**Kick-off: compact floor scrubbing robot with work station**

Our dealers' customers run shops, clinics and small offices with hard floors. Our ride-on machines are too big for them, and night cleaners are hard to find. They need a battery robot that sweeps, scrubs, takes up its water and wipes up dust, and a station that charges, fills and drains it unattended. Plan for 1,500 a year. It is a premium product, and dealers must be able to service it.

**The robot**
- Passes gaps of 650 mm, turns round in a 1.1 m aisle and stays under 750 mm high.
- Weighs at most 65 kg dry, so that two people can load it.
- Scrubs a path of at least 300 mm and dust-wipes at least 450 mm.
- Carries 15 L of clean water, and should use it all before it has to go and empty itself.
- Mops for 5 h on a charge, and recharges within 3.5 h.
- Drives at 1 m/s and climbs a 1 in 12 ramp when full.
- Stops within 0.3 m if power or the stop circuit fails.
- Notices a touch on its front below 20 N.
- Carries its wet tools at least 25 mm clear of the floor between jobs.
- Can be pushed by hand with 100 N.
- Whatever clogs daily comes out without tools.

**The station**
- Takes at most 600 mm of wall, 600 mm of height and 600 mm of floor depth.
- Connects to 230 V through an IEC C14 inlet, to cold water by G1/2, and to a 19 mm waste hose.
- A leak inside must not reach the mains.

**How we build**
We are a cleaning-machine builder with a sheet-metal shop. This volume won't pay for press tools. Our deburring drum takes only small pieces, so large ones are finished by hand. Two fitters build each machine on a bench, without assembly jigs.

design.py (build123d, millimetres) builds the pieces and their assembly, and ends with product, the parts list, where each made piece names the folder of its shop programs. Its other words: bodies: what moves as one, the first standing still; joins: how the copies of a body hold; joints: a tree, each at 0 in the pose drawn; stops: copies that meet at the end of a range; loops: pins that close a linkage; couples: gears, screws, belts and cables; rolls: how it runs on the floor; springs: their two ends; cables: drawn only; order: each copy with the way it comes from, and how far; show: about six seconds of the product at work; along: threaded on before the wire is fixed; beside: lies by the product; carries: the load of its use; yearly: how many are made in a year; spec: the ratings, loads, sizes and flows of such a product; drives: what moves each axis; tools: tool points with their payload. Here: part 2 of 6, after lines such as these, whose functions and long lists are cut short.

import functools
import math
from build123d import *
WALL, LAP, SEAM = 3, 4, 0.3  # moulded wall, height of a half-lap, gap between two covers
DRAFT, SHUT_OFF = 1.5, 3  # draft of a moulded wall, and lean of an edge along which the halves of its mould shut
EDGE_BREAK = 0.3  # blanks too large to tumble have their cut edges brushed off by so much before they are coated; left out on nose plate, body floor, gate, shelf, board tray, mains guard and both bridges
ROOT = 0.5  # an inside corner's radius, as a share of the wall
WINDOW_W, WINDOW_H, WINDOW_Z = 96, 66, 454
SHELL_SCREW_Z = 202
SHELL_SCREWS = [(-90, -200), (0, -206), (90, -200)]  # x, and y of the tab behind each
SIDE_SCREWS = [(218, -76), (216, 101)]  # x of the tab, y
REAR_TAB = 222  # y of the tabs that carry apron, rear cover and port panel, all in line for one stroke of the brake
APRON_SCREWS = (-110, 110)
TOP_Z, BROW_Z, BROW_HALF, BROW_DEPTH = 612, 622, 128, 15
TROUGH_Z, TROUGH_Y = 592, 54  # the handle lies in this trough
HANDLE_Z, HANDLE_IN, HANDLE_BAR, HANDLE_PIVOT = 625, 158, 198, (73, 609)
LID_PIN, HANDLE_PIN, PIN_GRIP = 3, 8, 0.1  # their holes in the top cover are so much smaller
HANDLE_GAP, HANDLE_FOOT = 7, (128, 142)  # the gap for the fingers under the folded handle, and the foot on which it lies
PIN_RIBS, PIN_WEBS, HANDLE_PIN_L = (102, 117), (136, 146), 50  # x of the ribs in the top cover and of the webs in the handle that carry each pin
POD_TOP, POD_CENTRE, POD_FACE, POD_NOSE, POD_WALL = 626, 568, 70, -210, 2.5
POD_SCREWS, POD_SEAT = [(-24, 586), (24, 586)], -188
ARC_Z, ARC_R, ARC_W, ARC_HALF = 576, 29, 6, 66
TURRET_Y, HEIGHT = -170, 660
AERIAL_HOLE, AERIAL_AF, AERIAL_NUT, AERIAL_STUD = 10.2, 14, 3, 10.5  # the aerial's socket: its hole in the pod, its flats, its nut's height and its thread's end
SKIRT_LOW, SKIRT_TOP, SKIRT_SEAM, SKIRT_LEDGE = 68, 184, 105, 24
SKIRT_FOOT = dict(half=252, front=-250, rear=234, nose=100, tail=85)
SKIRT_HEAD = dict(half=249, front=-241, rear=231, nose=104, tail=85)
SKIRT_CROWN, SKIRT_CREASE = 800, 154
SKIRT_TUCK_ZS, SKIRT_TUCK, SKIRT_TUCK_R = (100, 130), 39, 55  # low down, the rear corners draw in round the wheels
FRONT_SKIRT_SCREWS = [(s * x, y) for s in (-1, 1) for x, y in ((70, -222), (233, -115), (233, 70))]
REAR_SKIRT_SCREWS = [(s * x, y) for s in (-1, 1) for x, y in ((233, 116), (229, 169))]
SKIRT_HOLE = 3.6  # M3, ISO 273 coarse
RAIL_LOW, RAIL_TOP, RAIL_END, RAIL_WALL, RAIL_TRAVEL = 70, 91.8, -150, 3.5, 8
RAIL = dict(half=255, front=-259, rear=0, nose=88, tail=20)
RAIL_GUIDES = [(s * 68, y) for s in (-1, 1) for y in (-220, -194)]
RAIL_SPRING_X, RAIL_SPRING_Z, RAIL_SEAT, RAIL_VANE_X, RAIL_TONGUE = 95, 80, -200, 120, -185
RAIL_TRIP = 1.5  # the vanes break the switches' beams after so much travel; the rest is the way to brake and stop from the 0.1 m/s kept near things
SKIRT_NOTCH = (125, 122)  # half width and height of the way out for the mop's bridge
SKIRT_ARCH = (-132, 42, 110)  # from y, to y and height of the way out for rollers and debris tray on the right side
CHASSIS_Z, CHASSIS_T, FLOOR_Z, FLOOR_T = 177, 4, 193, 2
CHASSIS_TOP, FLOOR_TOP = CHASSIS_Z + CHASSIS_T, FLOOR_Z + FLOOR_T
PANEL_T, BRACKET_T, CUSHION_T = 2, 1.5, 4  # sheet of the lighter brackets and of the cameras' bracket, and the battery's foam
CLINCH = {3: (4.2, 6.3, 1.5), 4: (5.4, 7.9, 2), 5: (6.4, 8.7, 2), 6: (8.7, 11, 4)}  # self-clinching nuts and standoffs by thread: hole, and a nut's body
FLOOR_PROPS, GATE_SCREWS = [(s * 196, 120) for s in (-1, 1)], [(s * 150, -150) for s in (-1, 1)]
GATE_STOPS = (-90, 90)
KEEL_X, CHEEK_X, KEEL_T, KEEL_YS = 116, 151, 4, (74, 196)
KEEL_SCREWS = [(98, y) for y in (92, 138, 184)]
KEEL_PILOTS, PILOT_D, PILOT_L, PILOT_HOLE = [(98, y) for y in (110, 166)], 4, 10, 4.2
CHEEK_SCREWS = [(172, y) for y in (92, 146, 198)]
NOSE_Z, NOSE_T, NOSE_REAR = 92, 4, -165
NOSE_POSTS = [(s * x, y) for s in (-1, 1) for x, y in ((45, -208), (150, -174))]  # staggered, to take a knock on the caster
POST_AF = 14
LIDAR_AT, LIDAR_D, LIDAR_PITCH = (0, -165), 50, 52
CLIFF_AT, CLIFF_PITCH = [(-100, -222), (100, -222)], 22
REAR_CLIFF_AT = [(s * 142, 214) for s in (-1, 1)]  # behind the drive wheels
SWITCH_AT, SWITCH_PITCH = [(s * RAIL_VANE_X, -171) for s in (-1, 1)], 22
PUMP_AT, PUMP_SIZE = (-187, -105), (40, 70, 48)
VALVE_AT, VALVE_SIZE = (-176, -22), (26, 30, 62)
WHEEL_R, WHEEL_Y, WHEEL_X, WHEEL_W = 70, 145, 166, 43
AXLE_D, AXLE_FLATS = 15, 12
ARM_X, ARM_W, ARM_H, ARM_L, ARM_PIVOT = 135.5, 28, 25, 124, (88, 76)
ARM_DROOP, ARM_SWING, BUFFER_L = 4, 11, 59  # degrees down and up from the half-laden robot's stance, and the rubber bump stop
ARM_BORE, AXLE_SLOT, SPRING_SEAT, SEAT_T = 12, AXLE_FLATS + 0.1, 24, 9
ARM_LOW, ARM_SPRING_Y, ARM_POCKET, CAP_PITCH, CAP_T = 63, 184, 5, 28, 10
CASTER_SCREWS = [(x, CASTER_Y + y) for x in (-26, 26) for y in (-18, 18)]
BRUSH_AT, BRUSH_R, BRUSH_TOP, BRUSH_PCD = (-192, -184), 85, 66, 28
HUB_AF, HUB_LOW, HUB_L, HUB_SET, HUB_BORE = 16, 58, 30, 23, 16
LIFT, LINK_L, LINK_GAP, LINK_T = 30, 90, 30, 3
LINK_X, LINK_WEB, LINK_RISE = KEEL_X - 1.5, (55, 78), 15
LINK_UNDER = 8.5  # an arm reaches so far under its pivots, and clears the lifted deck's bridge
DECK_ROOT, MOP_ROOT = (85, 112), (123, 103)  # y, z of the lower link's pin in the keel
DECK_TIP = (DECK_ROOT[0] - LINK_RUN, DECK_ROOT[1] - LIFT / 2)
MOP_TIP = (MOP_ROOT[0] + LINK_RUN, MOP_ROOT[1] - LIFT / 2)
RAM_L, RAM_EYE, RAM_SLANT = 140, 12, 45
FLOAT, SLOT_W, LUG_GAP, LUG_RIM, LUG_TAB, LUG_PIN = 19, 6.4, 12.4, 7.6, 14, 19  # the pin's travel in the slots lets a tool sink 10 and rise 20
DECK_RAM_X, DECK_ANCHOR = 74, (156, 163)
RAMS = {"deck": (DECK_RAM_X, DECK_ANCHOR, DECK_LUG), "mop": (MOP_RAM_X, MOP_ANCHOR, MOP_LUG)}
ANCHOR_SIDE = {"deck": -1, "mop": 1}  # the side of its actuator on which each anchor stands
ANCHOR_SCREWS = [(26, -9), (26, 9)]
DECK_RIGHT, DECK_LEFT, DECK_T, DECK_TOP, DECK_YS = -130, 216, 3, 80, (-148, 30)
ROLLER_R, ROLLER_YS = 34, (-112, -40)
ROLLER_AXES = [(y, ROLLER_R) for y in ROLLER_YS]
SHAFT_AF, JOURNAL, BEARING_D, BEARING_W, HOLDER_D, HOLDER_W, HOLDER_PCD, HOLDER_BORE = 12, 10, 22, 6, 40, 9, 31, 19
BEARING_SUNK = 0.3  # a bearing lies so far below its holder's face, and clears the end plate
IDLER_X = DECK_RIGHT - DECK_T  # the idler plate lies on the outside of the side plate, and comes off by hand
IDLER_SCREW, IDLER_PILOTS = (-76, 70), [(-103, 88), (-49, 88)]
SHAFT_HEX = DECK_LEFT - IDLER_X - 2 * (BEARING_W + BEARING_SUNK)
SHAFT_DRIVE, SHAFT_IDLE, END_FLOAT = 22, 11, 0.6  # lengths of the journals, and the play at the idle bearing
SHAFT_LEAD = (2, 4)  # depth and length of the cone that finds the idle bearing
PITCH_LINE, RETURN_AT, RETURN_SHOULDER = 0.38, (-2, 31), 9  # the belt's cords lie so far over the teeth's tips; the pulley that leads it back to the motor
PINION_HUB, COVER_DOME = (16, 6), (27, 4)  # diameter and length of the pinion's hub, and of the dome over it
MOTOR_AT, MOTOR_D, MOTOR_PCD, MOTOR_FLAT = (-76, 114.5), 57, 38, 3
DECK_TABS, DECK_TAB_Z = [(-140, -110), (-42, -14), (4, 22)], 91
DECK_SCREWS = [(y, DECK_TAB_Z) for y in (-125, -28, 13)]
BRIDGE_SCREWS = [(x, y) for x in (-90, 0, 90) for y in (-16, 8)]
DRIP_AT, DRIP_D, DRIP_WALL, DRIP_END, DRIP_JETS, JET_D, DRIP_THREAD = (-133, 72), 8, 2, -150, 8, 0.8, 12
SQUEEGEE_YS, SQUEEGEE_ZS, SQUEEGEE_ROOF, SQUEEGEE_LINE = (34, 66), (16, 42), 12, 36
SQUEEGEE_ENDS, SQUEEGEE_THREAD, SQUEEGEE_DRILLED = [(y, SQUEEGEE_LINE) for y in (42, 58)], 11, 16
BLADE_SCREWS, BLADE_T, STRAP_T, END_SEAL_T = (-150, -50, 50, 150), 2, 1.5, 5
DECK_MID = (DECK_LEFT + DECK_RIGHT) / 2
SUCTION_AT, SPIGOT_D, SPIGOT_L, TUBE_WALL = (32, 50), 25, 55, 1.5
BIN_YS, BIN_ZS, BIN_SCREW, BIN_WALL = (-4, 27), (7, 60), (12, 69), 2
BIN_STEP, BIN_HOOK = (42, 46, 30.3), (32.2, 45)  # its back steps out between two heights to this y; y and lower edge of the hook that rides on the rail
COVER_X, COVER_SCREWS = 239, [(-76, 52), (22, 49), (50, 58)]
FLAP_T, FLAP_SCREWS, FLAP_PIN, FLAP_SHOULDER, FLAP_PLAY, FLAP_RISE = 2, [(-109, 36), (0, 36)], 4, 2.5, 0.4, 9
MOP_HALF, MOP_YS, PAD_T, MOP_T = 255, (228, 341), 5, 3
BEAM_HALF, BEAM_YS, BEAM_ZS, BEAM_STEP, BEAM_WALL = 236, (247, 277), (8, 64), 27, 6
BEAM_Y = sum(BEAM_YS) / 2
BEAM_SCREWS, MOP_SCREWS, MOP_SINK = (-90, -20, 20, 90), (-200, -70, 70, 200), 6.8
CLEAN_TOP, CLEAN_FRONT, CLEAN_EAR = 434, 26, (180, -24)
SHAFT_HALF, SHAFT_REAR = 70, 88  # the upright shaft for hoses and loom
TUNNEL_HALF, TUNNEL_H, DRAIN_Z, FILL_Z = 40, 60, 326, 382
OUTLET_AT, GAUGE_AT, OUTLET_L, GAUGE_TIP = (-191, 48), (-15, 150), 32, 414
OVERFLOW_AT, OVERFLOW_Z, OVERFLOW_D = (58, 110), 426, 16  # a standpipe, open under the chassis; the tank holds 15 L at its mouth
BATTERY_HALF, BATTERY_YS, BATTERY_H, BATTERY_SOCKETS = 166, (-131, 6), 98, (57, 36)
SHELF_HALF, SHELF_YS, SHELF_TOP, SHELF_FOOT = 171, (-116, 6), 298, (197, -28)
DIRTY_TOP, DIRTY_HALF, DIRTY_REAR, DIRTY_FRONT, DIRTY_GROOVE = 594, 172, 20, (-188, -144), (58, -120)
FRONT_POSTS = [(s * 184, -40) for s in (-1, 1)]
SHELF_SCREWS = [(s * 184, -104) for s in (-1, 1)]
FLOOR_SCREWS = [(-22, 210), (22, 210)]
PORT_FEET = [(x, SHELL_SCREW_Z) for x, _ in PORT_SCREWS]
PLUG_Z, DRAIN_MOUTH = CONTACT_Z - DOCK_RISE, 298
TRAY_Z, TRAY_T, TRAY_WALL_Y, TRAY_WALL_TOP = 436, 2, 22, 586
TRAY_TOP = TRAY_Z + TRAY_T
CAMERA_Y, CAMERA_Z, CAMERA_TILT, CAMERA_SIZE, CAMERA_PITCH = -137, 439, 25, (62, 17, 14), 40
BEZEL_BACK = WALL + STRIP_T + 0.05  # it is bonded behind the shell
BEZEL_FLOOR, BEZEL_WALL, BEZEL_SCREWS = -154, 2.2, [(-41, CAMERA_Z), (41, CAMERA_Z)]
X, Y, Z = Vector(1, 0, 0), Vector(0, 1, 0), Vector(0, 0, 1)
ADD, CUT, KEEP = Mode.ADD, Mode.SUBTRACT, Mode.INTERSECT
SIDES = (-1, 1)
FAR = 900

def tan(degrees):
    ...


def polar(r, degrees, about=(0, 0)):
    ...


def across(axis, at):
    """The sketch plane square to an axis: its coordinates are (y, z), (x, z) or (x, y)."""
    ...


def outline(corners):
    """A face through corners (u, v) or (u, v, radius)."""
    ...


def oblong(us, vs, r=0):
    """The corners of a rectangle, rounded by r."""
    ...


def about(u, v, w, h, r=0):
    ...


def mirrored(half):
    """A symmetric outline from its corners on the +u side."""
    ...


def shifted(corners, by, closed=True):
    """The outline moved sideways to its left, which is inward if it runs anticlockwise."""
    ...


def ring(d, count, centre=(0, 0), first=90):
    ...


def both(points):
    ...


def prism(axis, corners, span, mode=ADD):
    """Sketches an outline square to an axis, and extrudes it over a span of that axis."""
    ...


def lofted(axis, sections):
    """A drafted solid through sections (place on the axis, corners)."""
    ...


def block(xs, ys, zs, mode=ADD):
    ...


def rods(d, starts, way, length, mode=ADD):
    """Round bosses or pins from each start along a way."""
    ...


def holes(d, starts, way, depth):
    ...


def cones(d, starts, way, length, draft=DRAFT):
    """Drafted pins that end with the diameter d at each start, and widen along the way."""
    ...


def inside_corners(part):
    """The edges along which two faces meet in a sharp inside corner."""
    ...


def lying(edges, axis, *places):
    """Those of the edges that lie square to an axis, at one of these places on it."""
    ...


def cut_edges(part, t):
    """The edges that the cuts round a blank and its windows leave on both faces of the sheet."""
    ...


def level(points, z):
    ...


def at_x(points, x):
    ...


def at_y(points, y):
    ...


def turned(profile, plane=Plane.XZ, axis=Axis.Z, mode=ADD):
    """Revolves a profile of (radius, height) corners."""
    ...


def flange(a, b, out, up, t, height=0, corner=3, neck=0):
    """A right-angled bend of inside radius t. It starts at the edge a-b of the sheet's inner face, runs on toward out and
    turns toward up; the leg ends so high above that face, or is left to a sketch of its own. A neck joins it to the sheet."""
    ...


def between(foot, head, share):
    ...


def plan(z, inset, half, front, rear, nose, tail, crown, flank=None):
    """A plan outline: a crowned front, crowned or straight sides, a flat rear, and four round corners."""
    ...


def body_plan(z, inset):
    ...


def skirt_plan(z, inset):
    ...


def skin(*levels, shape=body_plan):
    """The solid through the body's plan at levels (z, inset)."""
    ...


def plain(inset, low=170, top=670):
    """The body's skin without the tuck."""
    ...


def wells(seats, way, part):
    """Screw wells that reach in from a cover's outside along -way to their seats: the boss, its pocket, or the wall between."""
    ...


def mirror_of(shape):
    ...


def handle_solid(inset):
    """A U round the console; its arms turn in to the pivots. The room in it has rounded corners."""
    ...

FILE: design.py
def handle_edge():
    (y, z), (a, b), gap, foot = HANDLE_PIVOT, HANDLE_FOOT, TROUGH_Z + HANDLE_GAP, TROUGH_Z + 0.2
    return [(0, 500), (400, 500), (400, gap), (b + 4, gap), (b, foot), (a, foot), (a - 4, gap), (y + 22, gap), (y + 16, z - 15), (y - 15.5, z - 15, 15), (y - 15.5, z + 1), (0, z + 1)]


def make_handle(drilled=True):
    with BuildPart() as p:
        add(handle_solid(0))
        add(handle_solid(WALL), mode=CUT)
        with BuildPart():
            for x in PIN_WEBS:
                add([lofted("z", [(h, about(side * x, HANDLE_PIVOT[0], 2.3 - e, 40)) for h, e in ((HANDLE_Z, 0), (HANDLE_PIVOT[1] - 10, 0.5))]) for side in SIDES])
            add(handle_solid(1), mode=KEEP)
        prism("x", handle_edge(), (-300, 300), CUT)
        if drilled:
            holes(HANDLE_PIN + 0.3, [(-PIN_WEBS[1] - 4, *HANDLE_PIVOT)], X, 2 * PIN_WEBS[1] + 8)
    return p.part


def pod_face(inset):
    """The capsule on which the pod's face lies."""
    r = POD_FACE - inset
    with BuildPart() as p:
        with Locations((0, POD_NOSE + POD_FACE, POD_CENTRE - 6)):
            Sphere(r, rotation=(0, 0, 90))
            Cylinder(r, 120, align=(Align.CENTER, Align.CENTER, Align.MIN), rotation=(0, 0, 90))
    return p.part


def pod_outline(half, top):
    return [(-half, top, 2), (-half, POD_CENTRE - half, half - 0.5), (half, POD_CENTRE - half, half - 0.5), (half, top, 2)]


def pod_solid(inset):
    with BuildPart() as p:
        add(lofted("y", [(y, pod_outline(half - inset, top - inset)) for y, half, top in ((-140 + inset, 55, POD_TOP + 0.5), (-215, 41, POD_TOP - 0.5))]))
        add(pod_face(inset), mode=KEEP)
    return p.part


def arc_band(w, span, mode):
    with BuildSketch(across("y", span[0])) as band:
        SlotArc(Edge.make_three_point_arc(*[polar(ARC_R, a - 90, (0, ARC_Z)) for a in (-ARC_HALF, 0, ARC_HALF)]), w)
    extrude(band.sketch, amount=span[1] - span[0], dir=Y, mode=mode)


def make_pod(drilled=True):
    seats = at_y(POD_SCREWS, POD_SEAT)
    with BuildPart() as p:
        add(pod_solid(0))
        with BuildPart():  # the rim round its foot
            add(plain(-3))
            prism("y", pod_outline(60, BROW_Z), (-200, -100), KEEP)
        add(plain(-0.1), mode=CUT)
        fillet(inside_corners(p.part).filter_by_position(Axis.Z, 0, BROW_Z - 5), ROOT * POD_WALL)
        add(pod_solid(POD_WALL), mode=CUT)
        fillet(inside_corners(p.part).filter_by_position(Axis.Y, -FAR, POD_SEAT), ROOT * POD_WALL)
        with BuildPart():
            add(cones(7, seats, -Y, 24, 0.6))
            add(pod_face(1), mode=KEEP)
        add(cones(2.8, [Vector(s) - Y * 14 for s in seats], Y, 14, 0.5), mode=CUT)
        arc_band(ARC_W, (-220, -190), CUT)
        if drilled:
            holes(AERIAL_HOLE, [(0, TURRET_Y, POD_TOP - 5)], Z, 8)
    return p.part


def make_light_arc():
    with BuildPart() as p:
        add(pod_face(-0.3))
        arc_band(ARC_W - 0.4, (-220, -190), KEEP)
        with BuildPart():
            add(pod_face(2.55))
            arc_band(ARC_W + 5, (-220, -190), KEEP)
        add(pod_face(3.7), mode=CUT)
    return p.part


def skirt_seam(z, gap=0):
    """y, z on the seam between the skirt's halves. It leans"""
    return SKIRT_SEAM + SEAM + gap - (z - SKIRT_LOW) * tan(SHUT_OFF), z


def rail_end(z, gap=0):
    """y, z on the bumper's end, which leans likewise"""
    return RAIL_END + gap - (z - RAIL_LOW) * tan(SHUT_OFF), z


def front_skirt_side():
    top, gap = RAIL_TOP + 0.7, RAIL_TRAVEL + 2
    foot = rail_end(SKIRT_LOW, gap)
    return [(-300, top), rail_end(top, gap), foot, (foot[0], 50), skirt_seam(50), skirt_seam(200), (-300, 200)]


def skirt_arch():
    a, b, top = SKIRT_ARCH
    return [(a - 13, 50), (b + 8, 50), (b, top, 8), (a, top, 6), (a - 13, top - 20)]


def make_front_skirt(drilled=True):
    with BuildPart() as p:
        add(skin((SKIRT_LOW, 0), (SKIRT_CREASE, 0), (SKIRT_CREASE + 0.6, 0.4), (SKIRT_TOP - 2, 0.4), (SKIRT_TOP, 2), shape=skirt_plan))
        add(skin((SKIRT_LOW - 2, WALL), (SKIRT_TOP - WALL - 1, WALL), (SKIRT_TOP - WALL, WALL + 1), shape=skirt_plan), mode=CUT)
        add(skin((SKIRT_TOP - 6, SKIRT_LEDGE - 0.2), (SKIRT_TOP + 2, SKIRT_LEDGE), shape=skirt_plan), mode=CUT)  # this leaves the ledge that lies on the chassis
        prism("x", front_skirt_side(), (-300, 300), KEEP)
        prism("x", skirt_arch(), (-300, -200), CUT)
        if drilled:
            holes(SKIRT_HOLE, level(FRONT_SKIRT_SCREWS, SKIRT_TOP), -Z, 5)
    return p.part


def mop_notch():
    return mirrored([(SKIRT_NOTCH[0] + 2, 40), (*SKIRT_NOTCH, 8)])


def rear_skirt_side():
    return [skirt_seam(SKIRT_LOW, SEAM), (300, SKIRT_LOW + 5.5), (300, 200), skirt_seam(200, SEAM)]


def tail_plan(z, inset):
    """The rear skirt's plan: its sides run in from the seam, low down by much more."""
    sizes = between(SKIRT_FOOT, SKIRT_HEAD, (z - SKIRT_LOW) / (SKIRT_TOP - SKIRT_LOW))
    tuck, r = (SKIRT_TUCK, SKIRT_TUCK_R) if z <= SKIRT_TUCK_ZS[0] else (3, sizes["tail"])
    corners = mirrored([(sizes["half"] + tuck / 4, SKIRT_SEAM - (sizes["rear"] - SKIRT_SEAM) / 4), (sizes["half"] - tuck, sizes["rear"], r)])
    return (across("z", z) * outline(shifted(corners, inset))).outer_wire()


def tail_solid(inset):
    top = [(SKIRT_TOP - 2 - inset * 0.7, inset), (SKIRT_TOP - inset, 2 + inset * 0.7)]
    return skin((SKIRT_LOW - 10 - inset, inset), *[(z, inset) for z in SKIRT_TUCK_ZS], *top, shape=tail_plan)


def tail_opening():
    """What the rear skirt's ledge leaves open. It narrows toward the rear, and has a bay for the body floor's rear standoffs"""
    (x, y), span = FLOOR_SCREWS[1], (SKIRT_TOP - 6, SKIRT_TOP + 10)
    half, rear, r = (SKIRT_HEAD[key] - SKIRT_LEDGE for key in ("half", "rear", "tail"))
    side = lambda at: (half + 1 - (at - SKIRT_SEAM) * tan(SHUT_OFF), at)
    with BuildPart() as p:
        prism("z", mirrored([side(SKIRT_SEAM - 30), (*side(rear), r)]), span)
        prism("z", mirrored([(x + 10, y - 10), (x + 8, y + 6, 4)]), span)
    return p.part


def make_rear_skirt(drilled=True):
    with BuildPart() as p:
        add(tail_solid(0))
        add(tail_solid(WALL), mode=CUT)
        add(tail_opening(), mode=CUT)
        prism("x", rear_skirt_side(), (-300, 300), KEEP)
        prism("y", mop_notch(), (200, 300), CUT)  # the mop's bridge passes here
        if drilled:
            holes(SKIRT_HOLE, level(REAR_SKIRT_SCREWS, SKIRT_TOP), -Z, 5)
    return p.part


def rail_plan(z, inset):
    return plan(z, inset, **RAIL, crown=SKIRT_CROWN)


def rail_side():
    return [(-300, RAIL_LOW - 5), rail_end(RAIL_LOW - 5), rail_end(RAIL_TOP + 5), (-300, RAIL_TOP + 5)]


def make_bumper():
    under = RAIL_TOP - RAIL_WALL
    with BuildPart() as p:
        add(skin((RAIL_LOW, 0), (RAIL_TOP - 2, 0.5), (RAIL_TOP, 2.5), shape=rail_plan))
        add(skin((RAIL_LOW - 2, WALL), (under, WALL + 0.5), shape=rail_plan), mode=CUT)
        fillet(inside_corners(p.part), ROOT * RAIL_WALL)
        with BuildPart(mode=CUT):
            add(Solid.extrude(Face(rail_plan(under - 1, 17)), Z * 6))
            for side in SIDES:  # two tongues carry it
                prism("z", oblong(sorted((side * 56, side * 130)), (-270, RAIL_TONGUE), 4), (80, 100), CUT)
        prism("x", rail_side(), (-300, 300), KEEP)
        for x, y in RAIL_GUIDES:  # one pin guides it, and the others leave it room to turn under a knock on a corner
            half = 4.2 if (x, y) == RAIL_GUIDES[1] else 5.2
            prism("z", oblong((x - half, x + half), (y - 4 - RAIL_TRAVEL, y + 4), 4), (80, 100), CUT)
        for x, y in CLIFF_AT:  # the cliff sensors look through these windows
            prism("z", oblong((x - 6, x + 6), (y - 6 - RAIL_TRAVEL, y + 6), 4), (80, 100), CUT)
        for side in SIDES:  # a seat for each spring, and a vane for each switch
            x = side * RAIL_SPRING_X
            add(lofted("z", [(z, [(x - 8 + e, RAIL_SEAT - 2 + e), (x + 8 - e, RAIL_SEAT - 2 + e), (x + 8 - e, RAIL_SEAT + 12 - e), (x + 5.8 + e, RAIL_SEAT + 12 - e), (x + 5.8 + e, RAIL_SEAT - e),
                                  (x - 5.8 - e, RAIL_SEAT - e), (x - 5.8 - e, RAIL_SEAT + 12 - e), (x - 8 + e, RAIL_SEAT + 12 - e)]) for z, e in ((under + 0.5, 0), (RAIL_SPRING_Z - 6, 0.15))]))
            add(lofted("z", [(z, about(side * RAIL_VANE_X, SWITCH_AT[0][1] - RAIL_TRIP - 15, 2 - e, 30 - e)) for z, e in ((under + 0.5, 0), (under - 9, 0.3))]))
    return p.part


def bezel_cup(inset):
    w, h = WINDOW_W + 2 * (BEZEL_WALL - inset), WINDOW_H + 2 * (BEZEL_WALL - inset)
    return lofted("y", [(y, about(0, WINDOW_Z, w - e, h - e, 9 - inset - e / 2)) for y, e in ((-190 - inset, -0.5), (BEZEL_FLOOR + BEZEL_WALL - inset, 2))])


def make_camera_bezel():
    back, seats = BEZEL_BACK, at_y(BEZEL_SCREWS, CAMERA_Y)
    with BuildPart() as p:
        add(bezel_cup(0))
        with BuildPart():
            add(plain(back))
            add(plain(back + BEZEL_WALL), mode=CUT)
            prism("y", about(0, WINDOW_Z, WINDOW_W + 16, WINDOW_H + 20, 12), (-250, -100), KEEP)
        add(plain(back), mode=KEEP)
        add(bezel_cup(BEZEL_WALL), mode=CUT)
        fillet(inside_corners(p.part), ROOT * BEZEL_WALL)
        add(cones(6.4, seats, -Y, CAMERA_Y - BEZEL_FLOOR - 1, 0.7))
        add(cones(2.2, [Vector(s) - Y * 13 for s in seats], Y, 13, 0.5), mode=CUT)
        for z, high in ((CAMERA_Z, 17), (CAMERA_Z + 33, 22)):
            prism("y", about(0, z, CAMERA_SIZE[0] + 4, high, 5), (BEZEL_FLOOR - 1, BEZEL_FLOOR + 3), CUT)
    return p.part


# ================================================================ chassis
def feet(at, size):
    """The four screws of a cased unit, on its two flanges."""
    return [(at[0] + s * (size[0] / 2 + 4), at[1] + t * (size[1] / 2 - 7)) for s in SIDES for t in SIDES]


def pair(at, pitch):
    return [(x + s * pitch / 2, y) for x, y in at for s in SIDES]


def corners_of(at, size, margin=5):
    return [(at[0] + s * (size[0] / 2 - margin), at[1] + t * (size[1] / 2 - margin)) for s in SIDES for t in SIDES]


def anchor_screws():
    return [(x + ANCHOR_SIDE[name] * u, y + v) for name, (x, (y, _), _) in RAMS.items() for u, v in ANCHOR_SCREWS]


def lidar_screws():
    return corners_of(LIDAR_AT, (LIDAR_PITCH, LIDAR_PITCH), 0)


def spacers():
    return FRONT_POSTS + SHELF_SCREWS + FLOOR_SCREWS + GATE_SCREWS + FLOOR_PROPS


def shaft_opening():
    return oblong((-SHAFT_HALF, SHAFT_HALF), (CLEAN_FRONT + 5, SHAFT_REAR), 6)


def make_chassis(brushed=True):
    with BuildPart() as p:
        extrude(Face(skirt_plan(CHASSIS_Z, 8)), amount=CHASSIS_T, dir=Z)
        through = lambda d, points: holes(d, level(points, CHASSIS_Z), Z, CHASSIS_T)
        prism("z", shaft_opening(), (CHASSIS_Z, CHASSIS_TOP), CUT)
        through(LIDAR_D + 2, [LIDAR_AT])
        through(16, [OUTLET_AT])
        through(OVERFLOW_D + 6, [OVERFLOW_AT])
        through(PILOT_D, both(KEEL_PILOTS))
        through(6.6, NOSE_POSTS)
        through(CLINCH[6][0], both(KEEL_SCREWS + CHEEK_SCREWS + [(ARM_X, ARM_SPRING_Y)]) + spacers())
        through(CLINCH[5][0], anchor_screws())
        through(3, FRONT_SKIRT_SCREWS + REAR_SKIRT_SCREWS + lidar_screws() + pair(REAR_CLIFF_AT, CLIFF_PITCH) + feet(PUMP_AT, PUMP_SIZE) + feet(VALVE_AT, VALVE_SIZE))
        if brushed:
            chamfer(cut_edges(p.part, CHASSIS_T), EDGE_BREAK)
    return p.part


def link_pins(point):
    return [point, (point[0], point[1] + LINK_GAP)]


def axle_slot(w):
    """The axle's way from the rebound stop to a little past the rubber bump stop."""
    run, drop = WHEEL_Y - ARM_PIVOT[0], ARM_PIVOT[1] - WHEEL_R
    low, top = (polar(math.hypot(run, drop), angle - math.degrees(math.atan2(drop, run)), ARM_PIVOT)[1] for angle in (-ARM_DROOP, ARM_SWING + 3))
    return oblong((WHEEL_Y - w / 2, WHEEL_Y + w / 2), (low - AXLE_D / 2, top + AXLE_D / 2), 6)


def make_left_keel():
    t, (front, rear) = KEEL_T, KEEL_YS
    top = CHASSIS_Z - 2 * t
    with BuildPart() as p:
        prism("x", [(front, top), (front, 54, 12), (WHEEL_Y + 25, 54, 12), (rear, 120, 12), (rear, top)], (KEEL_X, KEEL_X + t))
        flange((KEEL_X, front, top), (KEEL_X, rear, top), Z, -X, t, 28, 6)
        holes(6.6, level(KEEL_SCREWS, CHASSIS_Z), -Z, t)
        holes(PILOT_HOLE, level(KEEL_PILOTS, CHASSIS_Z), -Z, t)
        holes(6, at_x(link_pins(DECK_ROOT) + link_pins(MOP_ROOT), KEEL_X), X, t)
        holes(8, at_x([ARM_PIVOT], KEEL_X), X, t)
        prism("x", axle_slot(14), (KEEL_X, KEEL_X + t), CUT)  # for the motor's lead
    return p.part


def make_right_keel():
    return mirror_of(make_left_keel())


def make_left_cheek():
    t, front, rear = KEEL_T, KEEL_YS[0], CHEEK_SCREWS[-1][1] + 10
    top = CHASSIS_Z - 2 * t
    with BuildPart() as p:
        prism("x", [(front, top), (front, 52, 12), (WHEEL_Y + 22, 52, 12), (rear, 140, 12), (rear, top)], (CHEEK_X, CHEEK_X + t))
        flange((CHEEK_X + t, front, top), (CHEEK_X + t, rear, top), Z, X, t, 28, 6)
        holes(6.6, level(CHEEK_SCREWS, CHASSIS_Z), -Z, t)
        holes(10.2, at_x([ARM_PIVOT], CHEEK_X), X, t)
        prism("x", axle_slot(AXLE_D + 2.5), (CHEEK_X, CHEEK_X + t), CUT)
    return p.part


def make_right_cheek():
    return mirror_of(make_left_cheek())


def arm_sizes():
    """About the pivot: the bar's front end and underside, the axle, and the spring."""
    y, z = ARM_PIVOT
    return -12, ARM_LOW - z, (WHEEL_Y - y, WHEEL_R - z), ARM_SPRING_Y - y


def make_wheel_arm():
    front, low, (axle_y, axle_z), spring = arm_sizes()
    with BuildPart() as p:
        block((-ARM_W / 2, ARM_W / 2), (front, front + ARM_L), (low, low + ARM_H))
        holes(ARM_BORE, [(-ARM_W / 2, 0, 0)], X, ARM_W)
        block((-ARM_W, ARM_W), (axle_y - AXLE_SLOT / 2, axle_y + AXLE_SLOT / 2), (low, axle_z + AXLE_D / 2), CUT)
        holes(6, [(0, axle_y + s * CAP_PITCH / 2, low) for s in SIDES], Z, ARM_H)
        holes(SPRING_SEAT, [(0, spring, low + ARM_H)], -Z, ARM_POCKET)
    return p.part


def make_axle_cap():
    with BuildPart() as p:
        prism("z", about(0, 0, ARM_W - 4, CAP_PITCH + 20, 4), (-CAP_T, 0))
        holes(6.6, [(0, s * CAP_PITCH / 2, 0) for s in SIDES], -Z, CAP_T)
    return p.part


def coil(outer, wire, length):
    with BuildPart() as p:
        rods(outer, [(0, 0, 0)], Z, length)
        holes(outer - 2 * wire, [(0, 0, 0)], Z, length)
    return p.part


# As fitted it carries 165 N at the wheel, between the dry and the laden robot's load, and gives 28 N a mm there.
WHEEL_SPRING = dict(wire=3, outer=24, active_coils=9, free_length=95, fitted_length=CHASSIS_Z - ARM_LOW - ARM_H + ARM_POCKET - SEAT_T)
BUMPER_SPRING = dict(wire=1, outer=10, active_coils=11, free_length=45, fitted_length=NOSE_REAR + 2 + NOSE_T - RAIL_SEAT)


def make_wheel_spring():
    return coil(WHEEL_SPRING["outer"], WHEEL_SPRING["wire"], WHEEL_SPRING["fitted_length"])


def make_bumper_spring():
    return coil(BUMPER_SPRING["outer"], BUMPER_SPRING["wire"], BUMPER_SPRING["fitted_length"])


def make_nose_plate():
    t, (x, y) = NOSE_T, BRUSH_AT
    with BuildPart() as p:
        prism("z", [(164, NOSE_REAR, 5), (x + 26, NOSE_REAR), (x + 16, y + 24, 6), (x - 22, y + 24, 16), (x - 22, y - 20, 16), (-130, -226, 20), (-70, -234, 20), (70, -234, 20),
                    (135, -225, 10), (164, -195, 10)], (NOSE_Z, NOSE_Z + t))
        for side in SIDES:  # the bumper's springs bear on these tabs
            x = side * RAIL_SPRING_X
            flange((x - 8, NOSE_REAR + 2, NOSE_Z), (x + 8, NOSE_REAR + 2, NOSE_Z), Y, -Z, t, 20, neck=2)
            holes(3, [(x, NOSE_REAR + 2 + t, RAIL_SPRING_Z)], Y, t)
        through = lambda d, points: holes(d, level(points, NOSE_Z), Z, t)
        through(6.6, NOSE_POSTS)
        through(6, RAIL_GUIDES)
        through(5.5, CASTER_SCREWS)
        through(14, [BRUSH_AT])
        through(3.4, ring(BRUSH_PCD, 4, BRUSH_AT, 45))
        through(8, CLIFF_AT)
        through(3, pair(CLIFF_AT, CLIFF_PITCH) + pair(SWITCH_AT, SWITCH_PITCH))
    return p.part


POSTS = {"Nose post": CHASSIS_Z - NOSE_Z - NOSE_T, "Tank post": TRAY_Z - FLOOR_TOP - 2, "Front post": TOP_Z - WALL - TRAY_TOP, "Rear post": TROUGH_Z - WALL - TRAY_TOP}
POST_THREAD, POST_DRILLED = 16, 21


def hexagon(af, z0, z1):
    with BuildSketch(across("z", z0)) as sketch:
        RegularPolygon(af / 2, 6, major_radius=False)
    extrude(sketch.sketch, amount=z1 - z0)


def post(length):
    with BuildPart() as p:
        hexagon(POST_AF, 0, length)
        for z, way in ((0, Z), (length, -Z)):
            holes(6, [(0, 0, z)], way, POST_THREAD)
            holes(5, [(0, 0, z)], way, POST_DRILLED)
    return p.part


def make_nose_post():
    return post(POSTS["Nose post"])


def make_tank_post():
    return post(POSTS["Tank post"])


def make_front_post():
    return post(POSTS["Front post"])


def make_rear_post():
    return post(POSTS["Rear post"])


def make_brush_hub():
    with BuildPart() as p:
        hexagon(HUB_AF, 0, HUB_L)
        holes(6, [(0, 0, 0)], Z, HUB_L)
        holes(4, [(0, 0, HUB_SET)], Y, HUB_AF)
    return p.part


# ================================================================ lifts
def make_lift_link():
    """Two arms and the web that keeps them in step; one pivot is on the x axis."""
    t, (a, b) = LINK_T, LINK_WEB
    with BuildPart() as p:
        block((-LINK_X + 2 * t, LINK_X - 2 * t), (a, b), (LINK_RISE, LINK_RISE + t))
        for side in SIDES:
            x = side * (LINK_X - 2 * t)
            flange((x, a, LINK_RISE), (x, b, LINK_RISE), X * side, -Z, t)
            prism("x", [(-10, -LINK_UNDER, LINK_UNDER), (LINK_L + 10, -LINK_UNDER, LINK_UNDER), (LINK_L + 10, 10, 10), (b, 10), (b, LINK_RISE - t), (a, LINK_RISE - t), (a, 10), (-10, 10, 10)],
                  (side * (LINK_X - t), side * LINK_X))
        holes(10, [(-LINK_X, y, 0) for y in (0, LINK_L)], X, 2 * LINK_X)
    return p.part


def make_ram_anchor():
    """About the actuator's rear eye."""
    t, top = LINK_T, CHASSIS_Z - DECK_ANCHOR[1]
    x = RAM_EYE / 2
    with BuildPart() as p:
        prism("x", [(-15, top - 2 * t), (-15, -9, 8), (15, -9, 8), (15, top - 2 * t)], (x, x + t))
        flange((x + t, -15, top - 2 * t), (x + t, 15, top - 2 * t), Z, X, t, 25, 4)
        holes(5, [(x, 0, 0)], X, t)
        holes(5.5, level(ANCHOR_SCREWS, top), -Z, t)
    return p.part


def float_way(name):
    """The way down the lugs' slots, in line with the actuator."""
    _, anchor, lug = RAMS[name]
    return (Vector(0, *lug) - Vector(0, *anchor)).normalized()


def lug_xs(name):
    return [RAMS[name][0] + s * (LUG_GAP + LINK_T) / 2 for s in SIDES]


def slotted_lug(name, foot, tab, heel):
    """One of the two plates that are welded on a bridge, about its middle plane. foot: the bridge's top; tab: y of its tab; heel."""
    start, way = Vector(0, *RAMS[name][2]), float_way(name)
    end, s, top = start + way * FLOAT, math.copysign(1, way.Y), foot + 15
    back, low, nose = end.Y + s * LUG_RIM, end.Z - LUG_RIM, start.Y - s * 11
    with BuildPart() as p:
        prism("x", [(tab + s * heel, foot), (back, foot, 3), (back, low, 7), (nose + s * (start.Z - low), low, 3), (nose, start.Z, 8), (nose + s * (top - start.Z) * 0.7, top, 10),
                    (tab - s * 14, top, 4), (tab - s * 5, foot + 9, 4), (tab + s * (heel - 5), foot + 9, 3), (tab + s * heel, foot + 4)], (-LINK_T / 2, LINK_T / 2))  # low over the tab, for the driver's way to a link pin
        block((-LINK_T / 2, LINK_T / 2), (tab - LUG_TAB / 2, tab + LUG_TAB / 2), (foot - LINK_T + 0.5, foot))
        with BuildSketch(across("x", -LINK_T)) as slot:
            with Locations(((start.Y + end.Y) / 2, (start.Z + end.Z) / 2)):
                SlotOverall(FLOAT + 6, SLOT_W, rotation=-s * RAM_SLANT)
        extrude(slot.sketch, amount=2 * LINK_T, dir=X, mode=CUT)
    return p.part


def make_deck_lug():
    return slotted_lug("deck", DECK_TOP + LINK_T, DECK_TIP[0], 16)


def make_mop_lug():
    return slotted_lug("mop", BEAM_ZS[1] + LINK_T, BEAM_Y, 11)


def lug_seats(name, y, under):
    """The slots in a bridge that place its lugs for welding."""
    for x in lug_xs(name):
        prism("z", about(x, y, LINK_T + 0.25, LUG_TAB + 0.25), (under, under + LINK_T), CUT)


def make_deck_bridge():
    t, (y, z) = LINK_T, DECK_TIP
    half, top = KEEL_X - t, DECK_TOP + LINK_T
    with BuildPart() as p:
        block((-half, half), (y - 20, y + 20), (DECK_TOP, top))
        for side in SIDES:
            flange((side * half, y - 20, top), (side * half, y + 20, top), X * side, Z, t)
            prism("x", [(y - 20, top + t), (y + 20, top + t), (y + 20, z + 6, 6), (y + 11, z + LINK_GAP + 11, 10), (y - 11, z + LINK_GAP + 11, 10), (y - 20, z + 6, 6)], (side * KEEL_X, side * (KEEL_X + t)))
        holes(6, at_x(link_pins(DECK_TIP), -KEEL_X - t), X, 2 * (KEEL_X + t))
        lug_seats("deck", y, DECK_TOP)
        holes(4.5, level(BRIDGE_SCREWS, DECK_TOP), Z, t)
    return p.part


def make_mop_bridge():
    t, (y, z) = LINK_T, MOP_TIP
    half, low, top, (a, b) = KEEL_X - t, BEAM_ZS[1], BEAM_ZS[1] + LINK_T, (BEAM_YS[0] + 2, BEAM_YS[1] - 2)
    with BuildPart() as p:
        block((-half, half), (a, b), (low, top))
        for side in SIDES:
            flange((side * half, a, top), (side * half, b, top), X * side, Z, t)
            prism("x", [(a, top + t), (b, top + t), (b, z, 8), (y + 11, z, 4), (y + 11, z + LINK_GAP + 11, 10), (y - 11, z + LINK_GAP + 11, 10), (y - 11, top + t + 3, 8), (a, top + t + 3, 1.5)],
                  (side * KEEL_X, side * (KEEL_X + t)))
        holes(6, at_x(link_pins(MOP_TIP), -KEEL_X - t), X, 2 * (KEEL_X + t))
        lug_seats("mop", BEAM_Y, low)
        holes(4.5, [(x, BEAM_Y, low) for x in BEAM_SCREWS], Z, t)
    return p.part


# ================================================================ deck
def holder_screws():
    return [spot for axis in ROLLER_AXES for spot in ring(HOLDER_PCD, 3, axis)]


def make_deck_hood(brushed=True):
    t, (front, rear), under = PANEL_T, DECK_YS, DECK_TOP - PANEL_T
    right, left = DECK_RIGHT + 2 * t + 1.5, DECK_LEFT - 2 * t - 1.5
    with BuildPart() as p:
        block((right, left), (front + 2 * t, rear - 2 * t), (under, DECK_TOP))
        flange((right, front + 2 * t, under), (left, front + 2 * t, under), -Y, -Z, t, 16)
        flange((right, rear - 2 * t, under), (left, rear - 2 * t, under), Y, -Z, t, 16)
        for x, way in ((right - 1.5, -X), (left + 1.5, X)):
            for a, b in DECK_TABS:
                flange((x, a, DECK_TOP), (x, b, DECK_TOP), way, Z, t, 18, neck=1.5)
        holes(CLINCH[4][0], at_x(DECK_SCREWS, DECK_RIGHT), X, DECK_LEFT - DECK_RIGHT)
        holes(CLINCH[4][0], level(BRIDGE_SCREWS, under), Z, t)
        if brushed:
            chamfer(cut_edges(p.part, t), EDGE_BREAK)
    return p.part


def drive_outline():
    y, z = MOTOR_AT
    return [(-141, 6, 24), (-6, 6, 8), (10, 20, 6), (69, 20, 4), (69, 70, 6), (28, 102, 6), (y + 40, 102, 6), (y + 28, z + 31, 16), (y - 28, z + 31, 16), (y - 40, 102, 6), (-141, 102, 6)]


def bin_tongue(play=0):
    return (BIN_YS[0] + 4 - play, BIN_YS[0] + 16 + play), (BIN_ZS[1] - 2.5 - play, BIN_ZS[1] + 2 * play)

def make_drive_plate():
    span = (DECK_LEFT, DECK_LEFT + DECK_T)
    with BuildPart() as p:
        prism("x", drive_outline(), span)
        through = lambda d, points: holes(d, at_x(points, DECK_LEFT), X, DECK_T)
        through(17, ROLLER_AXES)
        through(4.5, holder_screws() + DECK_SCREWS)
        through(5.5, SQUEEGEE_ENDS + [DRIP_AT])
        through(3, COVER_SCREWS)
        through(5, [RETURN_AT])
        prism("x", about(*MOTOR_AT, 20, 23, 9.9), span, CUT)  # the motor slides in these slots to tighten the belt
        for y, z in ring(MOTOR_PCD, 4, MOTOR_AT, 45):
            prism("x", about(y, z, 4.5, 7.5, 2.2), span, CUT)
        prism("x", oblong(*bin_tongue(0.5), 0.5), span, CUT)
    return p.part


def make_side_plate():
    """The deck's right end, arched over both rollers and the debris tray"""
    span, (front, rear), crown, lintel, hook = (IDLER_X, DECK_RIGHT), ROLLER_YS, 2 * ROLLER_R + 2, BIN_ZS[1] + 1, BIN_HOOK[0] + BIN_WALL + 1.3
    arch = lambda y: [(y - 24, lintel, 3), (y - 10, crown, 8), (y + 10, crown, 8), (y + 24, lintel, 3)]
    with BuildPart() as p:
        prism("x", [(-146, lintel, 3), *arch(front), *arch(rear), (hook, lintel, 1), (hook, BIN_HOOK[1] - 1, 1), (BIN_YS[1] + 4, BIN_HOOK[1] - 1, 1), (BIN_YS[1] + 1, BIN_STEP[0] - 2, 1),
                    (BIN_YS[1] + 1, 12, 3), (69, 12, 4), (69, 70, 6), (28, 100, 6), (-146, 100, 6)], span)
        prism("x", about(DECK_TIP[0], DECK_TIP[1] + 4, 16, 26, 5), span, CUT)  # for the socket on the link pin's nut
        through = lambda d, points: holes(d, at_x(points, IDLER_X), X, DECK_T)
        through(4.5, DECK_SCREWS)
        through(5.5, SQUEEGEE_ENDS)
        through(DRIP_D + 0.4, [DRIP_AT])
        through(PILOT_D, IDLER_PILOTS)
        through(CLINCH[5][0], [IDLER_SCREW])
        through(CLINCH[4][0], [BIN_SCREW])
    return p.part


def make_idler_plate():  # it hangs on two pilot pins, under one captive thumb screw
    span = (IDLER_X - DECK_T, IDLER_X)
    with BuildPart() as p:
        prism("x", [(-133, 13, 20), (-19, 13, 20), (-19, 56, 6), (-42, 95, 6), (-110, 95, 6), (-124, 60, 6), (-133, 50, 6)], span)
        through = lambda d, points: holes(d, at_x(points, span[0]), X, DECK_T)
        through(JOURNAL + 1.5, ROLLER_AXES)  # close round the journals, to keep hair from the bearings
        through(4.5, holder_screws())
        through(PILOT_HOLE, IDLER_PILOTS)
        through(5, [IDLER_SCREW])
    return p.part


def make_bearing_holder():  # z = 0 lies on the end plate
    r, seat, deep = HOLDER_D / 2, BEARING_D / 2, BEARING_W + BEARING_SUNK
    with BuildPart() as p:
        turned([(seat + 0.4, 0), (r - 0.4, 0), (r, 0.4), (r, HOLDER_W), (HOLDER_BORE / 2, HOLDER_W), (HOLDER_BORE / 2, deep), (seat, deep), (seat, 0.4)])
        holes(4, level(ring(HOLDER_PCD, 3), 0), Z, HOLDER_W)
    return p.part


DRIVE_JOURNAL, IDLE_JOURNAL = JOURNAL + 0.01, JOURNAL - 0.02  # m5 and f7: the idler plate slides off with its bearings when a roller is changed


def make_roller_shaft():  # z = 0 lies on the idle bearing, in which it floats; the other bearing locates it
    with BuildPart() as p:
        hexagon(SHAFT_AF, END_FLOAT, SHAFT_HEX)
        for r, z, length, (deep, long) in ((IDLE_JOURNAL / 2, END_FLOAT, -SHAFT_IDLE, SHAFT_LEAD), (DRIVE_JOURNAL / 2, SHAFT_HEX, SHAFT_DRIVE, (0.5, 0.5))):
            turned([(0, z), (r, z), (r, z + length - math.copysign(long, length)), (r - deep, z + length), (0, z + length)])
    return p.part


def cover_solid(inset):
    depth = COVER_X - DECK_LEFT - DECK_T
    with BuildPart() as p:
        add(lofted("x", [(COVER_X - depth - inset, shifted(drive_outline(), inset)), (COVER_X - inset, shifted(drive_outline(), inset + depth * tan(DRAFT)))]))
        add(cones(COVER_DOME[0] - 2 * inset, at_x([MOTOR_AT], COVER_X + COVER_DOME[1] - inset), -X, COVER_DOME[1] + 1, 5))
    return p.part


def cover_seats():
    return at_x(COVER_SCREWS, DECK_LEFT + DECK_T)


def make_belt_cover():
    wall = 2.5
    with BuildPart() as room:
        add(cover_solid(wall))
        add(wells(cover_seats(), X, "boss") + cones(8, at_x(FLAP_SCREWS, COVER_X - 6.2), X, 5), mode=CUT)
    with BuildPart() as p:
        add(cover_solid(0))
        add(room.part, mode=CUT)
        fillet(lying(inside_corners(p.part), "x", COVER_X - wall, COVER_X, COVER_X + COVER_DOME[1] - wall), ROOT * wall)
        add(wells(cover_seats(), X, "pocket") + cones(3.94, at_x(FLAP_SCREWS, COVER_X - 4.7), X, 5, 0.5), mode=CUT)
        holes(3.4, cover_seats(), X, 4)
        for corners in (about(40, 29, 15, 11, 2), about(-100, 60, 14, 6, 2)):  # drain and sight openings
            prism("x", corners, (COVER_X - wall - 0.1, COVER_X + 1), CUT)
    return p.part


def make_splash_flap():
    ((a, z), (b, _)), half = FLAP_SCREWS, FLAP_PIN / 2 + FLAP_PLAY
    with BuildPart() as p:
        prism("x", [(-136, 1, 7), (b + 9, 1, 5), (b + 9, 45, 3), (b - 12, 45, 3), (b - 16, 28, 2), (a + 9, 28, 2), (a + 6, 45, 3), (-136, 45, 3)], (COVER_X, COVER_X + FLAP_T))
        for y in (a, b):  # it hangs in these slots, and rides up over an edge in the floor
            prism("x", oblong((y - half, y + half), (z - FLAP_PIN / 2 - FLAP_RISE, z + FLAP_PIN / 2), FLAP_PIN / 2), (COVER_X, COVER_X + FLAP_T), CUT)
    return p.part


def bin_solid(inset):
    (a, b), (low, top), (knee, shoulder, back), i = BIN_YS, BIN_ZS, BIN_STEP, inset
    levels = [(z, y, (top - z) * tan(1.1)) for z, y in ((low + i, b), (knee + i / 3, b), (shoulder + i / 3, back), (top + i, back))]
    return lofted("z", [(z, oblong((IDLER_X - BIN_WALL + i + e, DECK_LEFT - 2 - i - e), (a + i + e, y - i - e), 3.5 - i)) for z, y, e in levels])


def make_debris_tray(drilled=True):
    """The rollers lift the dirt between them and throw it over the rear one into this tray of 0.45 L"""
    (a, b), (low, top), w, (hook, lip), ((u, v), (under, _)), (y, z) = BIN_YS, BIN_ZS, BIN_WALL, BIN_HOOK, bin_tongue(), BIN_SCREW
    with BuildPart() as p:
        add(bin_solid(0))
        block((DECK_LEFT - 3, DECK_LEFT + 1), (u, v), (under, top))  # its tongue, and the taper that finds the drive plate's slot
        add(lofted("x", [(DECK_LEFT + 1, oblong((u, v), (under, top))), (DECK_LEFT + 5, oblong((u + 3, v - 3), (top - 1, top)))]))
        prism("x", [(b + 2, top), (b + 2, top - w), (hook, top - w), (hook + 0.2, lip), (hook + w - 0.2, lip), (hook + w, top)], (DECK_RIGHT + 4, DECK_LEFT - 8))
        add(bin_solid(w), mode=CUT)
        add(lofted("z", [(h, oblong((IDLER_X - w + e, IDLER_X - e), (y - 11 + e, y + 11 - e))) for h, e in ((top, 0), (z + 8, 0.16))]))  # its ear
        holes(3, [(DECK_MID + 40 * k, (a + b) / 2, low - 1) for k in range(-3, 4)], Z, 4)
        if drilled:
            holes(4, at_x([BIN_SCREW], IDLER_X), -X, 3)
    return p.part


def squeegee_section():
    (a, b), (low, top) = SQUEEGEE_YS, SQUEEGEE_ZS
    return [(a, low), (a + 3, low), (a + 3, top - SQUEEGEE_ROOF), (b - 3, top - SQUEEGEE_ROOF), (b - 3, low), (b, low), (b, top), (a, top)]


def squeegee_threads():
    """Start, way in and size of the threads for the blades and for the end plates."""
    return ([((DECK_MID + x, y, SQUEEGEE_LINE), way, 4) for y, way in zip(SQUEEGEE_YS, (Y, -Y)) for x in BLADE_SCREWS]
            + [(start, way, 5) for x, way in ((DECK_RIGHT, X), (DECK_LEFT, -X)) for start in at_x(SQUEEGEE_ENDS, x)])


def make_squeegee_body():
    with BuildPart() as p:
        prism("x", squeegee_section(), (DECK_RIGHT, DECK_LEFT))
        holes(SPIGOT_D + 0.03, [(*SUCTION_AT, SQUEEGEE_ZS[1])], -Z, SQUEEGEE_ROOF)
        for start, way, d in squeegee_threads():
            holes(d, [start], way, SQUEEGEE_THREAD)
            holes({4: 3.3, 5: 4.2}[d], [start], way, SQUEEGEE_DRILLED)
    return p.part


def blade(low, t, notches=0, top=SQUEEGEE_ZS[1]):
    """A strip along the squeegee, lying flat about its row of screws."""
    half = (DECK_LEFT - DECK_RIGHT) / 2 - 0.5
    with BuildPart() as p:
        prism("z", oblong((-half, half), (low - SQUEEGEE_LINE, top - SQUEEGEE_LINE), 1), (0, t))
        holes(4.5, [(x, 0, 0) for x in BLADE_SCREWS], Z, t)
        for k in range(notches):  # water and air come in here
            prism("z", about((k - (notches - 1) / 2) * 42, low - SQUEEGEE_LINE, 6, 14, 2), (0, t), CUT)
    return p.part


def make_front_blade():  # the deck's weight presses the rollers' fleece in by about 2, and lays both blades over by as much
    return blade(0, BLADE_T, 8)


def make_rear_blade():
    return blade(0, BLADE_T)


def make_blade_strap(brushed=True):
    with BuildPart() as p:
        add(blade(20, STRAP_T))
        if brushed:
            chamfer(cut_edges(p.part, STRAP_T), EDGE_BREAK)
    return p.part


def make_tray_rail(brushed=True):  # it clamps the front blade, and the debris tray hangs on its upper edge
    with BuildPart() as p:
        add(blade(20, STRAP_T, top=BIN_ZS[1] - BIN_WALL))
        if brushed:
            chamfer(cut_edges(p.part, STRAP_T), EDGE_BREAK)
    return p.part


def make_end_seal():  # it shuts an end of the squeegee's channel down to the floor
    (a, b), (low, top) = SQUEEGEE_YS, SQUEEGEE_ZS
    with BuildPart() as p:
        prism("z", mirrored([((b - a) / 2, 0, 1), ((b - a) / 2, low, 0.5), ((b - a) / 2 - 3, low), ((b - a) / 2 - 3, top - SQUEEGEE_ROOF, 0.5)]), (0, END_SEAL_T))
    return p.part


def make_suction_spigot():
    return coil(SPIGOT_D, TUBE_WALL, SPIGOT_L)


def drip_jets():
    """Along the bar from its closed end; they aim at the front roller."""
    pitch = (DECK_LEFT - DECK_RIGHT) / DRIP_JETS
    return [pitch * (k + 0.5) for k in range(DRIP_JETS)]


def make_drip_bar():
    with BuildPart() as p:
        add(coil(DRIP_D, DRIP_WALL, DECK_LEFT - DRIP_END))
        holes(5, [(0, 0, 0)], Z, DRIP_THREAD)  # the screw that holds it plugs it, with thread sealant
        holes(4.2, [(0, 0, 0)], Z, DRIP_THREAD + 4)
        holes(JET_D, [(0, 0, z) for z in drip_jets()], X, DRIP_D)
    return p.part


# ================================================================ mop
def beam_section():
    (a, b), (low, top), step = BEAM_YS, BEAM_ZS, BEAM_STEP
    return [(a - 5, low), (b, low), (b, step), (b - 2, step), (b - 2, step + 2), (b, step + 2), (b, 38), (b - 5, 38), (b - 5, 50), (b, 50), (b, top), (a, top), (a, step + 2), (a + 1, step + 1), (a, step)]


def beam_hollow():
    (a, b), (low, top) = BEAM_YS, BEAM_ZS
    return oblong((a + 3, b - 7.5), (low + BEAM_WALL, top - BEAM_WALL))


def make_mop_beam():
    with BuildPart() as p:
        prism("x", beam_section(), (-BEAM_HALF, BEAM_HALF))
        prism("x", beam_hollow(), (-BEAM_HALF, BEAM_HALF), CUT)
        holes(4, [(x, BEAM_Y, BEAM_ZS[1]) for x in BEAM_SCREWS], -Z, BEAM_WALL)
        holes(3, [(x, BEAM_Y, BEAM_ZS[0]) for x in MOP_SCREWS], Z, BEAM_WALL)
    return p.part


def make_left_beam_cap():
    (a, b), face = BEAM_YS, BEAM_HALF + 2.5
    with BuildPart() as p:
        prism("x", beam_section(), (BEAM_HALF, face))
        prism("x", oblong((a + 5, b), (BEAM_ZS[0] + 1, BEAM_STEP), 2), (face, face + 1.5))
        plug = shifted([(*c[:2], 2.5) for c in beam_hollow()], 0.1)
        add(lofted("x", [(BEAM_HALF, plug), (BEAM_HALF - 8, shifted(plug, 0.1))]))
        add(lofted("x", [(BEAM_HALF, shifted(plug, 1.7)), (BEAM_HALF - 8, shifted(plug, 1.55))]), mode=CUT)
    return p.part


def make_right_beam_cap():
    return mirror_of(make_left_beam_cap())


def make_mop_plate(drilled=True):
    with BuildPart() as p:
        prism("z", oblong((-MOP_HALF, MOP_HALF), MOP_YS, 18), (0, MOP_T))
        if drilled:
            with Locations(*[Plane((x, BEAM_Y, 0), z_dir=-Z) for x in MOP_SCREWS]):  # the heads lie flush, and the pad covers them
                CounterSinkHole(1.7, MOP_SINK / 2, MOP_T, 90)
    return p.part


def make_mop_pad():
    with BuildPart() as p:
        prism("z", oblong((-MOP_HALF, MOP_HALF), MOP_YS, 18), (0, PAD_T))
    return p.part


# ================================================================ body frame
def floor_plate(ys, tabs):
    """A part of the plate under the body, with the tabs (place, way out) to which the covers are screwed."""
    t = FLOOR_T
    extrude(Face(body_plan(FLOOR_Z, 19.5)), amount=t, dir=Z)
    block((-300, 300), ys, (FLOOR_Z, FLOOR_TOP), KEEP)
    for seat, out in tabs:
        start, along = seat - out * 2 * t + Z * FLOOR_TOP, Z.cross(out) * 8
        flange(start - along, start + along, out, Z, t, SHELL_SCREW_Z + 7 - FLOOR_TOP, neck=10)
        holes(CLINCH[4][0], [seat + Z * SHELL_SCREW_Z], -out, t)


def make_body_floor():
    with BuildPart() as p:
        rear = [*APRON_SCREWS, *[x for x, _ in PORT_FEET]]
        floor_plate((BATTERY_YS[0], 300), [(Vector(s * x, y), X * s) for s in SIDES for x, y in SIDE_SCREWS] + [(Vector(x, REAR_TAB), Y) for x in rear])
        prism("z", shaft_opening(), (FLOOR_Z, FLOOR_TOP), CUT)
        holes(17, level([OUTLET_AT], FLOOR_Z), Z, FLOOR_T)
        holes(OVERFLOW_D + 10, level([OVERFLOW_AT], FLOOR_Z), Z, FLOOR_T)
        holes(6.6, level(FRONT_POSTS + SHELF_SCREWS + FLOOR_SCREWS, FLOOR_Z), Z, FLOOR_T)
    return p.part


def make_battery_gate():
    """With the front shell and this off, the battery slides out forward."""
    t = FLOOR_T
    bend = BATTERY_YS[0] - 2 - 2 * t
    with BuildPart() as p:
        floor_plate((-300, bend - 2), [(Vector(x, y), -Y) for x, y in SHELL_SCREWS])
        for x in GATE_STOPS:
            flange((x - 25, bend, FLOOR_TOP), (x + 25, bend, FLOOR_TOP), Y, Z, t, 14, neck=2)
        holes(6.6, level(GATE_SCREWS, FLOOR_Z), Z, t)
    return p.part


def make_tank_shelf():
    t, (front, rear), (reach, b) = PANEL_T, SHELF_YS, SHELF_FOOT
    half, under, a, (groove_x, groove_y) = SHELF_HALF - 2 * t, SHELF_TOP - t, front, DIRTY_GROOVE
    with BuildPart() as p:
        block((-half + 2, half - 2), (front, rear), (under, SHELF_TOP))
        flange((-half + 2, rear, under), (half - 2, rear, under), Y, -Z, t, 16)  # the battery's rear stop
        bend = groove_y - 0.5 + t  # a lip in the dirty tank's groove holds its foot
        flange((10 - groove_x, bend, SHELF_TOP), (groove_x - 10, bend, SHELF_TOP), -Y, Z, t, 16, neck=front - bend)
        for side in SIDES:
            flange((side * half, a, under), (side * half, b, under), X * side, -Z, t, neck=2)
            block((side * (SHELF_HALF - t), side * SHELF_HALF), (a, b), (FLOOR_TOP + 2 * t, under - t))
            flange((side * SHELF_HALF, a, FLOOR_TOP + 2 * t), (side * SHELF_HALF, b, FLOOR_TOP + 2 * t), -Z, X * side, t, reach - SHELF_HALF, 5)
        holes(6.6, level(FRONT_POSTS + SHELF_SCREWS, FLOOR_TOP), Z, t)
    return p.part


def make_battery_pad():
    with BuildPart() as p:
        prism("z", about(0, 0, 160, 40, 6), (0, CUSHION_T))
    return p.part


def drain_screws():
    return [(s * 22, DRAIN_Z) for s in SIDES]


def fill_screws():
    return [(s * 20, FILL_Z) for s in SIDES]


def contact_screws():
    return [(s * 20, PLUG_Z) for s in SIDES]
